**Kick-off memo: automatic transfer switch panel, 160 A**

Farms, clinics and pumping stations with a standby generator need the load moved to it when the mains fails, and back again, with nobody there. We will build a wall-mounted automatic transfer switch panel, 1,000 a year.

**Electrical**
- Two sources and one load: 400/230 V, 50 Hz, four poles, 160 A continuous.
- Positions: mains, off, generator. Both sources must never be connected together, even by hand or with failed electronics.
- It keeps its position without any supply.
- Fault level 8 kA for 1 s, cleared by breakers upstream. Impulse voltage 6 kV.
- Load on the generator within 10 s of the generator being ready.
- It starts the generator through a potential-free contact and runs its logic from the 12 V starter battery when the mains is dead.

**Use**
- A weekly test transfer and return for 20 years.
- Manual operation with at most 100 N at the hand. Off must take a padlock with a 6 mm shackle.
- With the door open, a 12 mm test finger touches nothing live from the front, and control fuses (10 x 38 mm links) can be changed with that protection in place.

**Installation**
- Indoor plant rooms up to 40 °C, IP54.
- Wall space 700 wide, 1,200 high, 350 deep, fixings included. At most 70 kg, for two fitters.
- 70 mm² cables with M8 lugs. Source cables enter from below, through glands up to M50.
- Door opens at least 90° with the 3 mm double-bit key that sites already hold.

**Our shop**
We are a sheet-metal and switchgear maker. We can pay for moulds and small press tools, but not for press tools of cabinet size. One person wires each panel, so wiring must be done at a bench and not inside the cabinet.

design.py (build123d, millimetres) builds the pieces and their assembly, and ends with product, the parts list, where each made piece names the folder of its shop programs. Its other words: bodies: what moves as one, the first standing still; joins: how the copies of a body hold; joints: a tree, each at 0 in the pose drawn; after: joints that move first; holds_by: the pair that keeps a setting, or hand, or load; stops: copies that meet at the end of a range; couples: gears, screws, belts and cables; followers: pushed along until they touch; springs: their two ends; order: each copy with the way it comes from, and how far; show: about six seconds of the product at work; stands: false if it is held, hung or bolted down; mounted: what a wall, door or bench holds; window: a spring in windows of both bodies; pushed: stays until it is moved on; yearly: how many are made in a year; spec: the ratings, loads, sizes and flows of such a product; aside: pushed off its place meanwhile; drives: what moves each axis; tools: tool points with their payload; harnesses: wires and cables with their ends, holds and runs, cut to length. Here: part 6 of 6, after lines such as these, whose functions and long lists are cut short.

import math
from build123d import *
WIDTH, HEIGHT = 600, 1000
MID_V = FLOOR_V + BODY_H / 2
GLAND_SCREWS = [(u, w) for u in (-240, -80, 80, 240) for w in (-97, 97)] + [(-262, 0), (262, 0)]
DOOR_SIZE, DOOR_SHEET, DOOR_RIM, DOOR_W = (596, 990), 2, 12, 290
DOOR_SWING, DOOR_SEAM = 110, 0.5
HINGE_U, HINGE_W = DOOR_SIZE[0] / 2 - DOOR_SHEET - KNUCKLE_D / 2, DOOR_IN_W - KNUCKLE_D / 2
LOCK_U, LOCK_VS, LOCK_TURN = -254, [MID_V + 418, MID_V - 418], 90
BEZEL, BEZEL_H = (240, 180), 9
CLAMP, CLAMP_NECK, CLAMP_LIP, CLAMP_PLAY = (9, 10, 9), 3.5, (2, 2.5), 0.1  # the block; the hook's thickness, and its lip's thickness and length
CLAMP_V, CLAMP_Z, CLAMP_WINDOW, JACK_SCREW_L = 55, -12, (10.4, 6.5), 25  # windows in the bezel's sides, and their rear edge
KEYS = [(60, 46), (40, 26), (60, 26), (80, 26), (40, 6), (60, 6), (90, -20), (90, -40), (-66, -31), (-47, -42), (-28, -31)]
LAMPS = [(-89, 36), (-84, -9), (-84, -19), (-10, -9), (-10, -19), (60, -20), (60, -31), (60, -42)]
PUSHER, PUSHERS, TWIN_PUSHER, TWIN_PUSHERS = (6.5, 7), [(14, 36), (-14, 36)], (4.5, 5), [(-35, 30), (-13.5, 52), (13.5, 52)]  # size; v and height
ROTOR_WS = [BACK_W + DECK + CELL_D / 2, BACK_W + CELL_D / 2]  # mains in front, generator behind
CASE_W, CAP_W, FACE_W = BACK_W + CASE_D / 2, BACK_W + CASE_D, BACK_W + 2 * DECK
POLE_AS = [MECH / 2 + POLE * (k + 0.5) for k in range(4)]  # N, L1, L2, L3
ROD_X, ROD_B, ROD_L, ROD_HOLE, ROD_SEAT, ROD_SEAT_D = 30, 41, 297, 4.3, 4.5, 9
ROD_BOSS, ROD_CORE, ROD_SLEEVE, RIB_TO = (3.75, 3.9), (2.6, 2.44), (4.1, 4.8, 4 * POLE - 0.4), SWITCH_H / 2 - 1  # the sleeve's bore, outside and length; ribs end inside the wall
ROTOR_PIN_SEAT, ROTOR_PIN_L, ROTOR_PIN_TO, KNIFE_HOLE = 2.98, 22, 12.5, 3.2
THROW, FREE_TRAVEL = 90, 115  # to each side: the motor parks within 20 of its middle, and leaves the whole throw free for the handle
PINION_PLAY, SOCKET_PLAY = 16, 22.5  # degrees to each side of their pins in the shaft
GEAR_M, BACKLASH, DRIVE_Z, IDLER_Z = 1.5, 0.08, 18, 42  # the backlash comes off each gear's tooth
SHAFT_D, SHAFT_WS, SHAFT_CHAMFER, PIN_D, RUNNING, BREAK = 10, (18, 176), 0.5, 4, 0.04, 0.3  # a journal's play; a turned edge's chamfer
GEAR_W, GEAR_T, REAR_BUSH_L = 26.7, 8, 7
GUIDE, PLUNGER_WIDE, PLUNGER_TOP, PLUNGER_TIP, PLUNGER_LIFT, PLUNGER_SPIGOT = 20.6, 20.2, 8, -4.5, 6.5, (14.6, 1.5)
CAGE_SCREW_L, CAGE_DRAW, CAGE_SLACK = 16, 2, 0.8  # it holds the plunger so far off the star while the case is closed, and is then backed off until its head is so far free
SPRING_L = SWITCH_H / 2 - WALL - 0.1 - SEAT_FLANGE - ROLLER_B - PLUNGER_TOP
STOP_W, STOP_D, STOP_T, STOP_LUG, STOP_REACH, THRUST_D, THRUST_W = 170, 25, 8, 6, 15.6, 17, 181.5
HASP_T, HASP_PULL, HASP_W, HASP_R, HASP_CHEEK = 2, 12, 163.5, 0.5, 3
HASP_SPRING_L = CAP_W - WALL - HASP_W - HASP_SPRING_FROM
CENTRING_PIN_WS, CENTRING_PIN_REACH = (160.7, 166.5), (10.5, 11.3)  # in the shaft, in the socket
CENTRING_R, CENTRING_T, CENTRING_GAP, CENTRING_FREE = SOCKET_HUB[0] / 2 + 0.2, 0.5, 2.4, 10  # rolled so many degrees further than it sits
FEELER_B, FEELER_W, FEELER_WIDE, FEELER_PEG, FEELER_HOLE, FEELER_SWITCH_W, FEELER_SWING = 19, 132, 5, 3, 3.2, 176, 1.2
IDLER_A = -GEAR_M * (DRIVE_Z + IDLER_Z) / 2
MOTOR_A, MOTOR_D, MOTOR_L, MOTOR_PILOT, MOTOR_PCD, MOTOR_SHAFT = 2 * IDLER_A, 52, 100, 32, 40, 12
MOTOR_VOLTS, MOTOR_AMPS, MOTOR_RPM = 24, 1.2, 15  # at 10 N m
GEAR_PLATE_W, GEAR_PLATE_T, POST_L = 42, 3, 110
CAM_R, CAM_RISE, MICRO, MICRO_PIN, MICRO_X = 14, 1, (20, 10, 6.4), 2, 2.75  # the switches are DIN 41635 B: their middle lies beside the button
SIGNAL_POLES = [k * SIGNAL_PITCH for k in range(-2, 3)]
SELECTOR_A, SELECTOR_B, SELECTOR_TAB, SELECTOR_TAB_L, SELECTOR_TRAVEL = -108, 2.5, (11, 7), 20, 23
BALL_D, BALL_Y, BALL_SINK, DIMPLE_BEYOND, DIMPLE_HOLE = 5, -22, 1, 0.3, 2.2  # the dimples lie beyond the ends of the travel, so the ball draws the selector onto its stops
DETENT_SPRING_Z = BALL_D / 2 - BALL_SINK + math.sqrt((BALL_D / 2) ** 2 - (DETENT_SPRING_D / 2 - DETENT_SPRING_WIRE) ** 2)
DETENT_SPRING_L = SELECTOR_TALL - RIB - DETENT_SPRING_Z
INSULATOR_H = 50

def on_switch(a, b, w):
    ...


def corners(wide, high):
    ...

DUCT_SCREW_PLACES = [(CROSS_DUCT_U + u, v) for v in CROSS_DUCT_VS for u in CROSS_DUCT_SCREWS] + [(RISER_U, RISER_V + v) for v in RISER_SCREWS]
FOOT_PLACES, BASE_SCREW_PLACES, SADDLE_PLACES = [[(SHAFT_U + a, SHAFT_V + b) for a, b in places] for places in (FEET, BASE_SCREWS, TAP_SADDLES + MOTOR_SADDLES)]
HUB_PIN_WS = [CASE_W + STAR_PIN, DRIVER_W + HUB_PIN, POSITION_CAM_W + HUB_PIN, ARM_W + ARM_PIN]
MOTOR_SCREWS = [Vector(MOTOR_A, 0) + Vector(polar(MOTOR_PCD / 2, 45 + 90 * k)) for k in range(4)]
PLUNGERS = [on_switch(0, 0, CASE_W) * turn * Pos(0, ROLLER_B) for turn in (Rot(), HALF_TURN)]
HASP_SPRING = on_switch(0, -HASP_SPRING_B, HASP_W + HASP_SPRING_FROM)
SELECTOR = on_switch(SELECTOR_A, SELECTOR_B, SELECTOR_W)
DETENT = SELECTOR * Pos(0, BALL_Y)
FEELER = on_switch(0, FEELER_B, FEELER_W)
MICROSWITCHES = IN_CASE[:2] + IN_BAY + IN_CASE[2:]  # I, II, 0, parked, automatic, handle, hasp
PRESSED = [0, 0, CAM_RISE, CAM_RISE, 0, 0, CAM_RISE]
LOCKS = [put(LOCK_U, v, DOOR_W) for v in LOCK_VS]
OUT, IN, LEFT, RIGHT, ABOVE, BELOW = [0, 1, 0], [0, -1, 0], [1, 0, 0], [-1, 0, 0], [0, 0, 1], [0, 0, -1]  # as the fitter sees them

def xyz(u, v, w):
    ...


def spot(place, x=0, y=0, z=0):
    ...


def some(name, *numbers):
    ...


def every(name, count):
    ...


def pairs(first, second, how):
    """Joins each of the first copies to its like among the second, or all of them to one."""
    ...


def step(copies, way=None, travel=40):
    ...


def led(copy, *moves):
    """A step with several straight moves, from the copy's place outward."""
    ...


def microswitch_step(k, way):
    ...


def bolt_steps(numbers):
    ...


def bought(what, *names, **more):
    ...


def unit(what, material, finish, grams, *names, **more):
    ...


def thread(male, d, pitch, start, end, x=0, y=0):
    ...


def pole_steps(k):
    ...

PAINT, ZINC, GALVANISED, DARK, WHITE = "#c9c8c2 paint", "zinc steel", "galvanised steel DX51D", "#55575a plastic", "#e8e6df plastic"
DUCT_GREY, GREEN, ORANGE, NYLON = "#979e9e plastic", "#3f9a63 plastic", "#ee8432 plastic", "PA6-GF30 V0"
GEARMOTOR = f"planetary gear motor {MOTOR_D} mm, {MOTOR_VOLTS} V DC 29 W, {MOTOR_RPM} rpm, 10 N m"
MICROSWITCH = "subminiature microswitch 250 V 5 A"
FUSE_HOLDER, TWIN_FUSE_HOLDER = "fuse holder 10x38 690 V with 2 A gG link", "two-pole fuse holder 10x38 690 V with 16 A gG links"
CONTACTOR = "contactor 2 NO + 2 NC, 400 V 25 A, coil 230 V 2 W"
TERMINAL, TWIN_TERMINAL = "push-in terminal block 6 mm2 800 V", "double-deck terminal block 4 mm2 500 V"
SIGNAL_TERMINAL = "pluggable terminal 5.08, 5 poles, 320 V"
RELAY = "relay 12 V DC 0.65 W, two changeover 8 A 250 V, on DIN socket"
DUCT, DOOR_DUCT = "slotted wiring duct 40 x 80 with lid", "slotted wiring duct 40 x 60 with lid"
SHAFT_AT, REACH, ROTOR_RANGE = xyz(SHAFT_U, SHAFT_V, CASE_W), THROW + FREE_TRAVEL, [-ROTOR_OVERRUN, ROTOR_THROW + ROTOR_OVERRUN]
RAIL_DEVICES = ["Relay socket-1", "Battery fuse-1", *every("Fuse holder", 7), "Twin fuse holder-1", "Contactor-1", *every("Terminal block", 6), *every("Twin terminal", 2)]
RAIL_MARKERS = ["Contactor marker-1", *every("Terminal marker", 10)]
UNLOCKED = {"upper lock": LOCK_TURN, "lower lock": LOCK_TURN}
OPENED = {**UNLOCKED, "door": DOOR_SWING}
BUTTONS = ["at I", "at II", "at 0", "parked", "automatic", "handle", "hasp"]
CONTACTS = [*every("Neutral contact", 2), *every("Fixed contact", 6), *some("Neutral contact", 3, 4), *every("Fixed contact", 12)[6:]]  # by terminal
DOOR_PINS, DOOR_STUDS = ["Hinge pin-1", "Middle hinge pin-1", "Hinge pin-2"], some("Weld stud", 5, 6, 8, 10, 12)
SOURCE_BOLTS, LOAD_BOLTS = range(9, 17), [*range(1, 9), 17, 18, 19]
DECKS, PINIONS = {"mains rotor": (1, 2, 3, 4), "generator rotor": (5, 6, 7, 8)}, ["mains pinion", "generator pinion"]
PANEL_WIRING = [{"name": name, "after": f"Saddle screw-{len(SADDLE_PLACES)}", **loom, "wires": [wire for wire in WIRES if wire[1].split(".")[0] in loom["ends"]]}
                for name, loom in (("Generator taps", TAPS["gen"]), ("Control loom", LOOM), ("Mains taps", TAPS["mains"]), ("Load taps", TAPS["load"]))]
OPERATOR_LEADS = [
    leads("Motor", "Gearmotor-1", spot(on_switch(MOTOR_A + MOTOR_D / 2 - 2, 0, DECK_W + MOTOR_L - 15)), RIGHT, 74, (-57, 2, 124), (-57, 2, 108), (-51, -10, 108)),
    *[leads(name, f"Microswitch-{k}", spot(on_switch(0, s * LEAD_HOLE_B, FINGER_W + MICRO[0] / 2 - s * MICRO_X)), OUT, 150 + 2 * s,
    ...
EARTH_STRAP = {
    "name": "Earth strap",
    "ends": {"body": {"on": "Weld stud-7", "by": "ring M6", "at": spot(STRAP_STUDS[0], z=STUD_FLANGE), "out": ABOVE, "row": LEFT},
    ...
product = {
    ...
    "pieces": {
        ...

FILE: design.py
        **unit(f"polyester insulating tube {ROD_SLEEVE[0]} x {ROD_SLEEVE[1]} x {ROD_SLEEVE[2]}, 10 kV", "PET", WHITE, 1, "Rod sleeve"),
        **unit("self-adhesive label 52 x 72", "PVC", WHITE, 1, "Earth label"),
        **unit("self-adhesive legend strip 35 x 7.5", "PVC", WHITE, 0.1, "Legend strip"),
        **unit("self-adhesive name strip 35 x 7.5", "PVC", "#e23a24 plastic", 0.1, "Name strip"),
        **unit("self-adhesive label 22 x 12", "PVC", WHITE, 0.1, "Serial label"),
        **unit("self-adhesive label 56 x 13.5", "PVC", "#e23a24 plastic", 0.2, "Position label"),
        **unit("graphic LCD 128 x 80, 3.3 V 0.3 W", "glass", "#8f9062 plastic", 55, "Display"),
        **unit("press-in light pipe 3 x 8", "PC", "#8a8f8a plastic", 0.1, "Light pipe"),
        **unit(SIGNAL_TERMINAL, "PA6 V0", GREEN, 5, "Signal header", "Signal plug"),
        **unit(SIGNAL_TERMINAL, "cold-heading steel C10C", ZINC, 0.3, "Plug screw"),
        **unit("DIN rail 35 x 7.5", GALVANISED, ZINC, 160, "Rail"),
        **unit(FUSE_HOLDER, "PA6 V0", "#dcdedb plastic", 45, "Fuse holder"),
        **unit(FUSE_HOLDER, "PA6 V0", "#dcdedb plastic", 15, "Fuse carrier"),
        **unit(TWIN_FUSE_HOLDER, "PA6 V0", "#dcdedb plastic", 90, "Twin fuse holder"),
        **unit(TWIN_FUSE_HOLDER, "PA6 V0", "#44494f plastic", 15, "Twin fuse carrier"),
        **unit(CONTACTOR, "PA6 V0", "#858b8e plastic", 270, "Contactor"),
        **unit(CONTACTOR, "PA6 V0", WHITE, 0.4, "Contactor carrier"),
        **unit(RELAY, "PA6 V0", "#2a8be0 plastic", 45, "Relay socket"),
        **unit(RELAY, "PC V0", "#a9b6bf plastic", 18, "Start relay"),
        **unit("fuse terminal 5x20 250 V with 2 A link", "PA6 V0", "#cfcdc6 plastic", 20, "Battery fuse"),
        **unit(TERMINAL, "PA6 V0", "#a3a5a3 plastic", 15, "Terminal block"),
        **unit(TERMINAL, "PA6 V0", ORANGE, 0.4, "Terminal pusher"),
        **unit(TWIN_TERMINAL, "PA6 V0", "#a3a5a3 plastic", 18, "Twin terminal"),
        **unit(TWIN_TERMINAL, "PA6 V0", ORANGE, 0.2, "Twin pusher"),
        **unit("insulated plug-in bridge, 2 poles at 8.2", "PA6 V0", "#b5352f plastic", 3, "Terminal bridge"),
        **unit("self-adhesive marker 5.5 x 5.5", "PVC", WHITE, 0.01, "Terminal marker"),
        **unit("self-adhesive marker 20 x 7", "PVC", WHITE, 0.04, "Contactor marker"),
        **unit(DUCT, "PVC", DUCT_GREY, 150, "Cross duct"),
        **unit(DUCT, "PVC", DUCT_GREY, 48, "Cross duct lid"),
        **unit(DUCT, "PVC", DUCT_GREY, 200, "Riser duct"),
        **unit(DUCT, "PVC", DUCT_GREY, 68, "Riser duct lid"),
        **unit(DOOR_DUCT, "PVC", DUCT_GREY, 100, "Door duct"),
        **unit(DOOR_DUCT, "PVC", DUCT_GREY, 40, "Door duct lid"),
        **unit("stand-off insulator 25 x 50, M8, 1000 V", "BMC", "#b5352f plastic", 60, "Insulator",
               threads=[thread(False, 8, 1.25, 0, 13), thread(False, 8, 1.25, INSULATOR_H, INSULATOR_H - 13)]),
        **unit(GEARMOTOR, "mild steel S235", "steel", 1050, "Gearmotor", threads=[thread(False, 5, 0.8, 0, 10, place.X - MOTOR_A, place.Y) for place in MOTOR_SCREWS]),
        **unit(GEARMOTOR, "steel C45", "steel", 30, "Gearmotor shaft"),
        **unit(MICROSWITCH, "PBT-GF30 V0", "black plastic", 2, "Microswitch"),
        **unit(MICROSWITCH, "acetal (POM)", "red plastic", 0.1, "Microswitch button"),
        **unit("sintered bronze flanged bush 10 x 14 x 9", "sintered bronze", "bronze", 6, "Rear bush"),
        **unit("sintered bronze flanged bush 12 x 16 x 6", "sintered bronze", "bronze", 5, "Front bush"),
        **unit("sintered bronze bush 10 x 12 x 8", "sintered bronze", "bronze", 2, "Gear bush"),
        **unit("sintered bronze flanged bush 12 x 18 x 6", "sintered bronze", "bronze", 9, "Idler bush"),
        **unit("hardened dowel pin 4 x 18, ISO 8734", "bearing steel 100Cr6", "steel", 1.8, "Gear pin", "Claw pin"),
        **unit("hardened dowel pin 4 x 20, ISO 8734", "bearing steel 100Cr6", "steel", 2, "Roller pin"),
        **unit("hexagon spacer M4 x 110, male-female", "aluminium 6061-T6", "aluminium", 13, "Board post",
               threads=[thread(True, 4, 0.7, 0, -9), thread(False, 4, 0.7, POST_L, POST_L - 10)]),
        **unit("wide washer M6, ISO 7093", "mild steel S235", ZINC, 2.8, "Shield washer"),
        **unit("conical spring washer M8", "spring steel", ZINC, 2, "Conical washer"),  # drawn as its nut flattens it
        **unit("serrated lock washer M4, DIN 6798 A", "spring steel", ZINC, 0.1, "Bonding washer"),
        **unit("serrated lock washer M6, DIN 6798 A", "spring steel", ZINC, 0.4, "Lock washer"),
        **bought("ISO4017 M6x10", "Cam screw"),
        **bought("ISO10642 M6x12", "Bracket bolt"),
        **bought("ISO4017 M8x12", "Insulator bolt"),
        **bought("ISO4017 M8x16", "Bar bolt"),
        **bought("ISO4017 M8x25", "Terminal bolt"),
        **bought("ISO4017 M8x35", "Earth bolt"),
        **bought("ISO4032 M4", "Rod nut", "Neutral nut", "Bonding nut"),
        **bought("ISO4032 M6", "Stud nut", "Strap nut", "Clip nut"),
        **bought("ISO4032 M8", "Plate nut", "Earth nut", "Terminal nut"),
        **bought("ISO7089 M6", "Stud washer", "Clip washer"),
        **bought("ISO7089 M8", "Plate washer", "Bar washer"),
        **bought("ISO7045 M2x10", "M2 screw"),
        **bought("ISO7045 M4x5", "Hinge screw"),
        **bought("ISO7045 M4x6", "Lug screw", "Duct screw", "Saddle screw"),
        **bought("ISO7045 M4x8", "Board screw"),
        **bought("ISO7045 M4x10", "Neutral screw"),
        **bought("ISO7045 M4x12", "Bonding screw"),
        **bought(f"ISO7045 M4x{JACK_SCREW_L}", "Jack screw"),
        **bought("ISO7045 M5x6", "Rail screw"),
        **bought("ISO7045 M5x8", "Foot screw"),
        **bought("ISO7045 M5x10", "Flange screw"),  # these, the set screw and the cam screws go in with thread locker
        **bought("ISO7045 M6x12", "Shield screw", "Clip screw"),
        **bought("ISO4026 M4x5", "Set screw"),
        **bought("TAPPING 2.2x13", "Switch screw"),
        **bought("TAPPING 2.9x9.5", "Housing screw", "Cover screw", "Case screw", "Guide screw", "Holder screw"),
        **bought("TAPPING 3.5x13", "Base screw"),
        **bought(f"TAPPING 3.5x{CAGE_SCREW_L}", "Cage screw"),
        **bought("TAPPING 3.5x30", "Controller screw"),
        **bought("TAPPING 4.2x9.5", "Gland screw"),
        **bought(f"ISO2338 3x{ROTOR_PIN_L}", "Rotor pin"),
        **bought("ISO2338 4x14", "Hub pin"),
        **bought("ISO2338 4x6", "Socket pin"),
        **bought(f"ROD M4x{ROD_L}", "Tie rod"),
        **bought(f"BALL {BALL_D}", "Detent ball"),
        **bought("DIN6799 6", "Cam clip"),
        **bought("DIN6799 12", "Idler clip"),
        **bought("CLINCH M6", "Clinch nut"),
    },
    "bodies": {
        "cabinet": ["Shell-1"],
        "door": ["Door-1", "Door gasket-1", *every("Door knuckle", 3), *every("Lock body", 2), *every("Lock nut", 2), "Warning sign-1", "Door duct-1", "Door duct lid-1",
                 *DOOR_STUDS, *some("Stud washer", 5, 6), *some("Stud nut", 5, 6), "Lock washer-2", "Strap nut-2", "Loop clip-2", *some("Clip washer", 2, 3), "Clip spacer-1", "Clip screw-1",
                 "Controller bezel-1", "Controller gasket-1", "Controller board-1", "Controller lid-1", "Display-1", "Display window-1", *every("Key", len(KEYS)), *every("Mode key", 2),
                 *every("Light pipe", len(LAMPS)), *every("Controller clamp", 4), *every("Controller screw", 4), *every("Jack screw", 4)],
        "upper lock": ["Lock insert-1", "Lock cam-1", "Cam screw-1"],
        "lower lock": ["Lock insert-2", "Lock cam-2", "Cam screw-2"],
        "drive gear": ["Drive gear-1", "Gear bush-1"],
        "idler": ["Idler shaft-1", "Idler-1", "Idler clip-1", "Park cam-1", "Cam clip-1"],
        "motor": ["Gearmotor shaft-1", "Motor pinion-1", "Set screw-1"],
        "main shaft": ["Main shaft-1", "Star wheel-1", "Stop arm-1", "Driver-1", "Position cam-1", "Claw pin-1", *every("Gear pin", 2), *every("Hub pin", len(HUB_PIN_WS))],
        "socket": ["Handle socket-1", "Socket pin-1"],
        **{name: [f"Bevel pinion-{k}"] for k, name in enumerate(PINIONS, 1)},
        **{deck: [f"Bevel wheel-{n}", *some("Rotor", *poles), *some("Rotor pin", *poles),
                  *[f"{name}-{2 * k - end}" for name in ("Moving contact", "Pinch plate", "Contact spring") for k in poles for end in (1, 0)]] for n, (deck, poles) in enumerate(DECKS.items(), 1)},
        **{f"{side} plunger": [f"Plunger-{k}", f"Roller-{k}", f"Roller pin-{k}", f"Cage screw-{k}"] for k, side in ((1, "upper"), (2, "lower"))},  # the rollers turn on their pins
        "selector": ["Selector-1", "Selector spring-1"],
        "detent": ["Detent ball-1"],
        "hasp": ["Padlock hasp-1"],
        "feeler": ["Feeler-1"],
        **{f"button {name}": [f"Microswitch button-{k}"] for k, name in enumerate(BUTTONS, 1)},
    },
    "joins": [
        *pairs(["Roof-1", "Floor-1"], "Shell-1", "weld"),  # MIG seams, ground flush
        *pairs(every("Door knuckle", 3), "Door-1", "weld"),
        *pairs(every("Plate stud", 4) + some("Weld stud", 1, 2, 3, 4, 7, 9, 11), "Shell-1", "weld"),  # stud welds
        *pairs(DOOR_STUDS, "Door-1", "weld"),
        *pairs(["Door gasket-1", "Warning sign-1"], "Door-1", "glue"),
        *pairs(["Small warning sign-1", "Earth label-1", "Display window-1", "Fascia-1"], ["Shield-1", "Mounting plate-1", "Controller bezel-1", "Motor cover-1"], "glue"),
        *pairs(every("Pole window", 8), every("Pole cover", 8), "glue"),
        *pairs(DOOR_PINS, every("Hinge leaf", 3), "press"),  # by their knurls
        *pairs(every("Blanking plug", 6), "Shell-1", "snap"),
        *pairs(every("Wall bracket", 4), ["Gland plate-1", "Wall bracket-1", "Gland plate-1", "Wall bracket-3"], "rests"),
        *pairs(every("Bracket bolt", 4) + every("Sealing disc", 4), "Gland plate-1", "rests"),
        *pairs(every("Light pipe", len(LAMPS)), "Controller bezel-1", "press"),
        ["Display-1", "Controller board-1", "solder"],
        ["Signal header-1", "Motor board-1", "solder"],
        *pairs(RAIL_DEVICES, "Rail-1", "snap"),
        *pairs(every("Contactor carrier", 4), "Contactor-1", "snap"),  # carriers and pushers come in their units and slide there; fuse carriers swing out
        *pairs(every("Terminal pusher", 12), sorted(every("Terminal block", 6) * len(PUSHERS)), "snap"),
        *pairs(every("Twin pusher", 6), sorted(every("Twin terminal", 2) * len(TWIN_PUSHERS)), "snap"),
        *pairs(RAIL_MARKERS, ["Contactor-1", *every("Terminal block", 6), *some("Twin terminal", 1, 1, 2, 2)], "glue"),
        *pairs(some("Terminal bridge", 1, 1, 2, 2), every("Terminal block", 4), "press"),
        *pairs(every("Clinch nut", 4), every("Shield bracket", 4), "press"),
        *pairs(CONTACTS, every("Terminal", 16), "solder"),  # silver-brazed by induction
        *pairs(every("Rotor pin", 8), every("Rotor", 8), "press"),
        *[join for half in (0, 1) for join in pairs(every("Pole cover", 8), every("Pole shell", 16)[half::2], "snap")],
        *pairs(["Riser duct lid-1", "Door duct lid-1", *every("Cross duct lid", 2)], ["Riser duct-1", "Door duct-1", *every("Cross duct", 2)], "snap"),
        *pairs([*every("Gear pin", 2), *every("Hub pin", len(HUB_PIN_WS)), "Claw pin-1"], "Main shaft-1", "press"),
        ["Socket pin-1", "Handle socket-1", "press"],
        *pairs(every("Stop buffer", 2), "Right case-1", "snap"),
        *pairs(every("Case strip", 2), "Right case-1", "glue"),
        *pairs(every("Roller pin", 2), every("Plunger", 2), "press"),
        *pairs(every("Pillar", 4), "Switch base-1", "stake"),
        ["Park cam-1", "Idler shaft-1", "press"],
        *pairs([*every("Idler bush", 2), "Gear bush-1"], ["Switch base-1", "Gear plate-1", "Drive gear-1"], "press"),  # bushes are sold oversize, and drawn at the size of their seats
        ["Handle-1", "Handle peg-1", "overmould"],
        *pairs(["Legend strip-1", "Name strip-1", "Serial label-1", "Position label-1"], "Mechanism cover-1", "glue"),
        ["Handle clip-1", "Handle-1", "clamp"],
    ],

    "joints": [
        {"name": "door", "type": "hinge", "on": "cabinet", "moves": "door", "at": xyz(HINGE_U, MID_V, HINGE_W), "axis": ABOVE, "range": [0, DOOR_SWING],
         "after": UNLOCKED, "holds_by": "hand"},
        *[{"name": name, "type": "hinge", "on": "door", "moves": name, "at": spot(LOCKS[k - 1]), "axis": OUT, "range": [0, LOCK_TURN],
           "holds_by": [f"Lock body-{k}", f"Lock insert-{k}"]} for k, name in ((1, "upper lock"), (2, "lower lock"))],
        {"name": "transfer", "type": "hinge", "on": "cabinet", "moves": "drive gear", "at": SHAFT_AT, "axis": IN, "range": [-REACH, REACH]},
        {"name": "idler", "type": "hinge", "on": "cabinet", "moves": "idler", "at": spot(on_switch(IDLER_A, 0, GEAR_W)), "axis": IN},
        {"name": "motor", "type": "hinge", "on": "cabinet", "moves": "motor", "at": spot(on_switch(MOTOR_A, 0, GEAR_W)), "axis": IN},
        {"name": "main shaft", "type": "hinge", "on": "cabinet", "moves": "main shaft", "at": SHAFT_AT, "axis": IN, "range": [-THROW, THROW]},  # clockwise to I
        {"name": "socket", "type": "hinge", "on": "main shaft", "moves": "socket", "at": spot(on_switch(0, 0, STOP_W)), "axis": IN, "range": [-SOCKET_PLAY, SOCKET_PLAY]},
        *[{"name": name, "type": "hinge", "on": "cabinet", "moves": name, "at": SHAFT_AT, "axis": IN} for name in PINIONS],
        *[{"name": deck, "type": "hinge", "on": "cabinet", "moves": deck, "at": spot(on_switch(POLE_AS[0], 0, w)), "axis": LEFT, "range": ROTOR_RANGE}
          for deck, w in zip(DECKS, ROTOR_WS)],
        *[{"name": name, "type": "slide", "on": "cabinet", "moves": name, "at": spot(place), "axis": way, "range": [0, PLUNGER_LIFT]}
          for name, place, way in zip(("upper plunger", "lower plunger"), PLUNGERS, (ABOVE, BELOW))],
        {"name": "selector", "type": "slide", "on": "cabinet", "moves": "selector", "at": spot(SELECTOR), "axis": ABOVE, "range": [0, SELECTOR_TRAVEL],
         "after": OPENED, "holds_by": ["Detent ball-1", "Selector guide-1"]},
        {"name": "detent", "type": "slide", "on": "selector", "moves": "detent", "at": spot(DETENT), "axis": OUT, "range": [0, BALL_SINK + 0.3]},
        {"name": "hasp", "type": "slide", "on": "cabinet", "moves": "hasp", "at": spot(on_switch(0, -44, CAP_W)), "axis": OUT, "range": [0, HASP_PULL], "after": OPENED},
        {"name": "feeler", "type": "hinge", "on": "cabinet", "moves": "feeler", "at": spot(FEELER), "axis": LEFT, "range": [0, FEELER_SWING]},  # its switch's button brings it back
        *[{"name": f"button {name}", "type": "slide", "on": "cabinet", "moves": f"button {name}", "at": spot(place, z=MICRO[2] / 2), "axis": way, "range": [-pressed, 1.3 - pressed]}
          for name, place, way, pressed in zip(BUTTONS, MICROSWITCHES, (ABOVE, BELOW, LEFT, ABOVE, RIGHT, ABOVE, IN), PRESSED)],
    ],
    "stops": [
        *[{"joint": "door", "at": DOOR_SWING, "between": ["Door-1", leaf]} for leaf in every("Hinge leaf", 3)],
        *[{"joint": "main shaft", "at": s * THROW, "between": ["Stop arm-1", buffer]} for s, buffer in zip((1, -1), every("Stop buffer", 2))],
        *[{"joint": "socket", "at": s * SOCKET_PLAY, "between": ["Handle socket-1", "Claw pin-1"]} for s in (1, -1)],
        *[{"joint": deck, "at": at, "between": [f"Rotor-{k}", f"Pole shell-{2 * k - half}"]} for deck, poles in DECKS.items() for k in poles for half in (1, 0) for at in ROTOR_RANGE],
        {"joint": "feeler", "at": 0, "between": ["Feeler-1", "Right case-1"]},
        {"joint": "feeler", "at": FEELER_SWING, "between": ["Feeler-1", "Mechanism cover-1"]},
        {"joint": "selector", "at": 0, "between": ["Selector-1", "Motor cover-1"]},
        {"joint": "selector", "at": SELECTOR_TRAVEL, "between": ["Selector-1", "Motor cover-1"]},
        {"joint": "hasp", "at": 0, "between": ["Padlock hasp-1", "Right case-1"]},
        {"joint": "hasp", "at": HASP_PULL, "between": ["Padlock hasp-1", "Right case-1"]},
    ],
    "couples": [
        {"follows": "idler", "drive": "transfer", "ratio": -DRIVE_Z / IDLER_Z, "between": ["Idler-1", "Drive gear-1"]},
        {"follows": "motor", "drive": "idler", "ratio": -IDLER_Z / DRIVE_Z, "between": ["Motor pinion-1", "Idler-1"]},
    ],
    "followers": [
        {"joint": "main shaft", "between": ["Driver-1", "Drive gear-1"], "pushed": True},
        *[{"joint": name, "between": [f"Bevel pinion-{k}", f"Gear pin-{k}"], "pushed": True} for k, name in enumerate(PINIONS, 1)],
        *[{"joint": deck, "between": [f"Bevel wheel-{k}", f"Bevel pinion-{k}"], "pushed": True} for k, deck in enumerate(DECKS, 1)],
        *[{"joint": f"{side} plunger", "between": [f"Roller-{k}", "Star wheel-1"], "toward": -1} for k, side in ((1, "upper"), (2, "lower"))],
        {"joint": "detent", "between": ["Detent ball-1", "Selector guide-1"], "toward": -1},
        *[{"joint": f"button {name}", "between": [button, cam], "toward": -1}
          for name, button, cam in zip(BUTTONS, every("Microswitch button", len(BUTTONS)), ["Position cam-1"] * 3 + ["Park cam-1", "Selector-1", "Feeler-1", "Padlock hasp-1"])],
    ],
    "springs": [
        *[{"copy": f"Throw spring-{k}", "from": ["cabinet", spot(PLUNGERS[k - 1], y=PLUNGER_TOP + SPRING_L)], "to": [f"{side} plunger", spot(PLUNGERS[k - 1], y=PLUNGER_TOP)]}
          for k, side in ((1, "upper"), (2, "lower"))],
        {"copy": "Hasp spring-1", "from": ["cabinet", spot(HASP_SPRING, z=HASP_SPRING_L)], "to": ["hasp", spot(HASP_SPRING)]},
        {"copy": "Selector spring-1", "from": ["selector", spot(DETENT, z=DETENT_SPRING_Z + DETENT_SPRING_L)], "to": ["detent", spot(DETENT, z=DETENT_SPRING_Z)]},
        {"copy": "Centring spring-1", "from": ["main shaft", spot(on_switch(PIN_D / 2, CENTRING_R, CENTRING_PIN_WS[0]))],
         "to": ["socket", spot(on_switch(-PIN_D / 2, CENTRING_R, CENTRING_PIN_WS[1]))], "window": True},
    ],
    "drives": [{"joint": "transfer", "by": ["Gearmotor-1", "Gearmotor shaft-1"], "rated": 8.7, "peak": 9, "speed": 6 * MOTOR_RPM, "brake": False}],  # two meshes and their bushes take 13%
    "harnesses": [*PANEL_WIRING, *OPERATOR_LEADS, EARTH_STRAP],
    "order": [
        step("Shell-1"), step("Roof-1", ABOVE), step("Floor-1", BELOW), step(every("Plate stud", 4), OUT, 300),
        step(some("Weld stud", 1, 2, 7, 9, 11), LEFT), step(some("Weld stud", 3, 4), RIGHT),
        step(every("Blanking plug", 6), RIGHT, 15), step("Gland gasket-1", BELOW), step("Gland plate-1", BELOW), step(every("Gland screw", len(GLAND_SCREWS)), BELOW),

        *[{"group": f"cover {k}", "steps": [step(f"Pole cover-{k}"), step(f"Pole window-{k}", IN, 15)]} for k in range(1, 9)],
        *[group for k in range(1, 9) for group in pole_steps(k)],
        {"group": "drive gear", "steps": [step("Drive gear-1"), step("Gear bush-1", IN, 15)]},
        {"group": "socket", "steps": [step("Handle socket-1"), step("Socket pin-1", ABOVE, 15), step("Centring spring-1", IN, 15)]},
        {"group": "shaft", "steps": [
            step("Main shaft-1"), step("Star wheel-1", OUT, 90), step("Bevel pinion-1", OUT, 70), step("Stop arm-1", IN, 90), step("Bevel pinion-2", IN, 80),
            step("Position cam-1", IN, 50), step("Driver-1", IN),
            step(every("Gear pin", 2) + every("Hub pin", len(HUB_PIN_WS)), LEFT), step("Claw pin-1", ABOVE), step("@socket", OUT), step("@drive gear", IN), step("Rear bush-1", IN), step("Front bush-1", OUT)]},
        *[{"group": f"plunger {k}", "steps": [step(f"Plunger-{k}"), step(f"Roller-{k}", LEFT), step(f"Roller pin-{k}", OUT),
                                              *[step(f"{name}-{k}", way) for name in ("Throw spring", "Spring seat", "Cage screw")]]} for k, way in ((1, ABOVE), (2, BELOW))],  # under a hand press
        {"group": "left case", "steps": [step("Left case-1"), *[microswitch_step(k, RIGHT) for k in (1, 2, 6, 7)], step(every("Switch screw", 8), RIGHT)]},
        {"group": "hasp", "steps": [step("Padlock hasp-1"), step("Hasp spring-1", OUT, 25)]},
        {"group": "mechanism", "steps": [
            step("Right case-1"), step(every("Bevel wheel", 2) + every("Stop buffer", 2), LEFT), step(["@plunger 1", "@plunger 2"], LEFT),
            {**step("@shaft", LEFT), "aside": {f"{name}-{k}": xyz(0, s * CAGE_DRAW, 0) for k, s in ((1, 1), (2, -1)) for name in ("Plunger", "Roller", "Roller pin", "Cage screw")}},
            step("@hasp", LEFT), step("Feeler-1", LEFT), step("@left case", LEFT), step(every("Case screw", 2), LEFT),
            step("Case strip-1", ABOVE), step("Case strip-2", BELOW),  # once the cage screws are backed off
            step("Mechanism cover-1", OUT), step(every("Cover screw", 2), OUT, 50), step(["Position label-1", "Legend strip-1", "Name strip-1", "Serial label-1"], OUT)]},
        {"group": "idler", "steps": [step("Idler shaft-1"), step("Idler-1", OUT), step("Idler clip-1", LEFT)]},
        {"group": "motor", "steps": [
            step("Gear plate-1"), step("Idler bush-2", IN), step(["Gearmotor-1", "Gearmotor shaft-1"], OUT), step(every("Flange screw", 4), IN),
            step("Motor pinion-1", IN), step("Set screw-1", RIGHT, 15)]},
        {"group": "housing", "steps": [step("Motor housing-1"), step("Bonding screw-1", ABOVE, 15), step("Bonding washer-1", BELOW), step("Bonding nut-1", BELOW)]},
        {"group": "motor board", "steps": [step("Motor board-1"), step("Signal header-1", OUT)]},
        {"group": "selector guide", "steps": [step("Selector guide-1"), microswitch_step(5, OUT), step(some("M2 screw", 5, 6), OUT)]},
        {"group": "motor cover", "steps": [
            step("Motor cover-1"), step("Fascia-1", OUT), step("Selector-1", IN, 60), step("Selector spring-1", IN), step("Detent ball-1", IN),
            step("@selector guide", IN), step(every("Guide screw", 2), IN)]},
        {"group": "handle", "steps": [step("Handle-1"), step("Handle peg-1", LEFT)]},  # the peg already lies in the mould
        {"group": "neutral link", "steps": [step("Load link-1"), step("Neutral screw-1", BELOW)]},
        {"group": "switch", "steps": [
            step("Switch base-1"), step(every("Pillar", 4) + ["Idler bush-1"], OUT), step("@idler", OUT), step("@motor", OUT), step("Park cam-1", OUT, 120), step("Cam clip-1", ABOVE),
            microswitch_step(3, OUT), microswitch_step(4, ABOVE), step(every("M2 screw", 4), OUT), step(every("Board post", 4), OUT),
            step("@housing", OUT, 160), step("@mechanism", OUT, 190),  # with both timing pins in
            step("@motor board", OUT, 50), step(every("Board screw", 4), OUT),
            *[step(f"@pole {k}", RIGHT, 20) for k in (5, 6, 7, 8, 1, 2, 3, 4)], step(every("Rod sleeve", 4), RIGHT, 160),
            step("End plate-1", LEFT), step("End plate-2", RIGHT), step(every("Tie rod", 4), RIGHT, 310),
            step(some("Rod nut", 1, 2, 3, 4), LEFT), step(some("Rod nut", 5, 6, 7, 8), RIGHT), step(every("Base screw", 4), IN),
            step("@motor cover", OUT), step(some("Housing screw", 1, 2), ABOVE), step(some("Housing screw", 3, 4), BELOW),
            step(["Signal plug-1", *every("Plug screw", len(SIGNAL_POLES))], ABOVE),
            step("Handle holder-1", LEFT), step("Handle clip-1", LEFT), step(every("Holder screw", 2), LEFT), step("@handle", OUT, 130),
            step(["@neutral link", *some("Load link", 2, 3, 4)], ABOVE), step(["Short load bar-1", "Middle load bar-1", "Long load bar-1"], ABOVE),
            *bolt_steps(LOAD_BOLTS)]},

        {"group": "earth bar", "steps": [step("Earth bar-1"), step(some("Terminal bolt", 20, 21, 22), IN),
                                         step(some("Conical washer", 20, 21, 22), OUT), step(some("Terminal nut", 20, 21, 22), OUT)]},
        {"group": "plate", "steps": [
            step("Mounting plate-1"), step("Earth label-1", OUT), step(every("Insulator", 3), OUT), step(every("Insulator bolt", 3) + every("Earth bolt", 2), IN),
            step(every("Earth nut", 2), OUT), step("@earth bar", OUT), step("Conical washer-24", OUT), step("Terminal nut-24", OUT),
            step("@switch", OUT, 80), step(every("Foot screw", 4), OUT), step(every("Bar washer", 3), OUT), step(every("Bar bolt", 3), OUT),
            step("Rail-1", OUT), step(every("Rail screw", 3), OUT),
            *[step(device, OUT) for device in RAIL_DEVICES], step(["Start relay-1", *every("Fuse carrier", 7), *every("Twin fuse carrier", 2)], OUT),
            step(every("Contactor carrier", 4) + every("Terminal pusher", 12) + every("Twin pusher", 6), OUT), step(every("Terminal bridge", 2) + RAIL_MARKERS, OUT),
            step("Riser duct-1", OUT, 200), step(every("Cross duct", 2), OUT, 100), step(every("Duct screw", len(DUCT_SCREW_PLACES)), OUT, 100),
            step(every("Saddle", len(SADDLE_PLACES)), OUT), step(every("Saddle screw", len(SADDLE_PLACES)), OUT),  # the loom is laid here, on the bench
            *bolt_steps(SOURCE_BOLTS), step("Neutral nut-1", ABOVE), step("Lug screw-1", OUT), step("Bonding nut-2", BELOW), step("Conical washer-23", OUT), step("Terminal nut-23", OUT),
            step("Riser duct lid-1", OUT, 220), step(every("Cross duct lid", 2), OUT, 220)]},
        step("@plate", OUT, 300), step(every("Plate washer", 4), OUT), step(every("Plate nut", 4), OUT),
        *[step(copy, LEFT, 30) for copy in ("Loop clip-1", "Clip washer-1", "Clip nut-1")],

        {"group": "controller board", "steps": [step("Controller board-1"), step("Display-1", OUT)]},
        {"group": "controller", "steps": [
            step("Controller bezel-1"), step(["Display window-1", *every("Light pipe", len(LAMPS))], OUT), step([*every("Key", len(KEYS)), *every("Mode key", 2), "Controller gasket-1"], IN),
            step("@controller board", IN), step("Controller lid-1", IN), step(every("Controller screw", 4), IN)]},
        {"group": "door", "steps": [
            step("Door-1"), step(every("Door knuckle", 3) + DOOR_STUDS, IN), step("Door gasket-1", IN), step("Warning sign-1", OUT),
            step(every("Lock body", 2) + every("Lock insert", 2), OUT), step(every("Lock nut", 2), IN), step(every("Lock cam", 2), IN), step(every("Cam screw", 2), IN),
            step("@controller", OUT), *[led(f"Controller clamp-{k}", (0, 0, CLAMP_LIP[1] + 0.2), (u, 0, 0), (0, 0, -40)) for k, (u, _) in enumerate(corners(20, 0), 1)], step(every("Jack screw", 4), IN),
            step("Door duct-1", IN), step([*some("Stud washer", 5, 6), "Lock washer-2"], IN, 70), step([*some("Stud nut", 5, 6), "Strap nut-2"], IN, 70),
            *[step(copy, IN, 70) for copy in ("Clip washer-3", "Clip spacer-1", "Loop clip-2", "Clip washer-2", "Clip screw-1")]]},  # its screw is tightened once the loop lies in it
        *[{"group": f"bracket {k}", "steps": [step(f"Shield bracket-{k}"), step(f"Clinch nut-{k}", IN)]} for k in (1, 2, 3, 4)],
        *[step(f"@bracket {k}", way, 30) for k, way in ((1, LEFT), (2, LEFT), (3, RIGHT), (4, RIGHT))],
        *[step(some(name, *numbers), way, 30) for name in ("Stud washer", "Stud nut") for numbers, way in (((1, 2), LEFT), ((3, 4), RIGHT))],
        step("Lock washer-1", LEFT, 30), step("Strap nut-1", LEFT, 30),
        step("Shield-1", OUT, 250), step("Small warning sign-1", OUT), step(every("Shield washer", 4), OUT), step(every("Shield screw", 4), OUT),
        step(some("Wall bracket", 1, 3), ABOVE), step(some("Wall bracket", 2, 4), ABOVE), step(every("Bracket bolt", 4) + every("Sealing disc", 4), ABOVE),
        step(every("Hinge leaf", 3), OUT), step(every("Hinge screw", 6), LEFT, 15),
        step("@door", OUT, 80), *[step(pin, way, 70) for pin, way in zip(DOOR_PINS, (BELOW, ABOVE, ABOVE))],  # the door is hung open
        step("Door duct lid-1", IN),
    ],
    "show": [
        {"move": UNLOCKED, "seconds": 0.5},
        {"move": {"door": DOOR_SWING}, "seconds": 1.3},
        {"move": {"hasp": HASP_PULL}, "seconds": 0.25},  # at 0 it can take a padlock
        {"move": {"hasp": 0}, "seconds": 0.25},
        {"move": {"selector": SELECTOR_TRAVEL}, "seconds": 0.3},
        {"move": {"transfer": REACH}, "seconds": 1},  # to the mains
        {"move": {"transfer": 0}, "seconds": 1},  # the motor parks
        {"move": {"transfer": -FREE_TRAVEL}, "seconds": 0.7},  # off
        {"move": {"transfer": -REACH}, "seconds": 0.7},  # to the generator
        {"move": {"transfer": 0}, "seconds": 1},  # the motor parks
    ],
    "stands": False,
    "mounted": ["Shell-1"],  # in service it hangs on a wall
    "spec": {
        "size": [WIDTH, DOOR_W + BEZEL_H + 1, HEIGHT],
        "grams": 60000,
        "volts": 400, "amps": 160, "hz": 50, "ka": 8, "bil_kv": 6, "watts_lost": 35, "cooling": "AN", "ip": "IP54",  # once the wall bolts and their sealing washers close the four holes in the back
        "mates": [["Rail-1", "DIN rail"], ["Fuse holder-1", "DIN foot"], ["Contactor-1", "DIN foot"], ["Terminal block-1", "DIN foot"],
                  *[[f"Terminal bolt-{k}", "stud M8"] for k in (9, 13, 17, 20)]],
        "loads": [{"joint": "main shaft", "newton_metres": 7}],
        "swap": {"pull": OUT, "grip": "Fuse carrier-1", "live": False, "tools": False},
    },
}
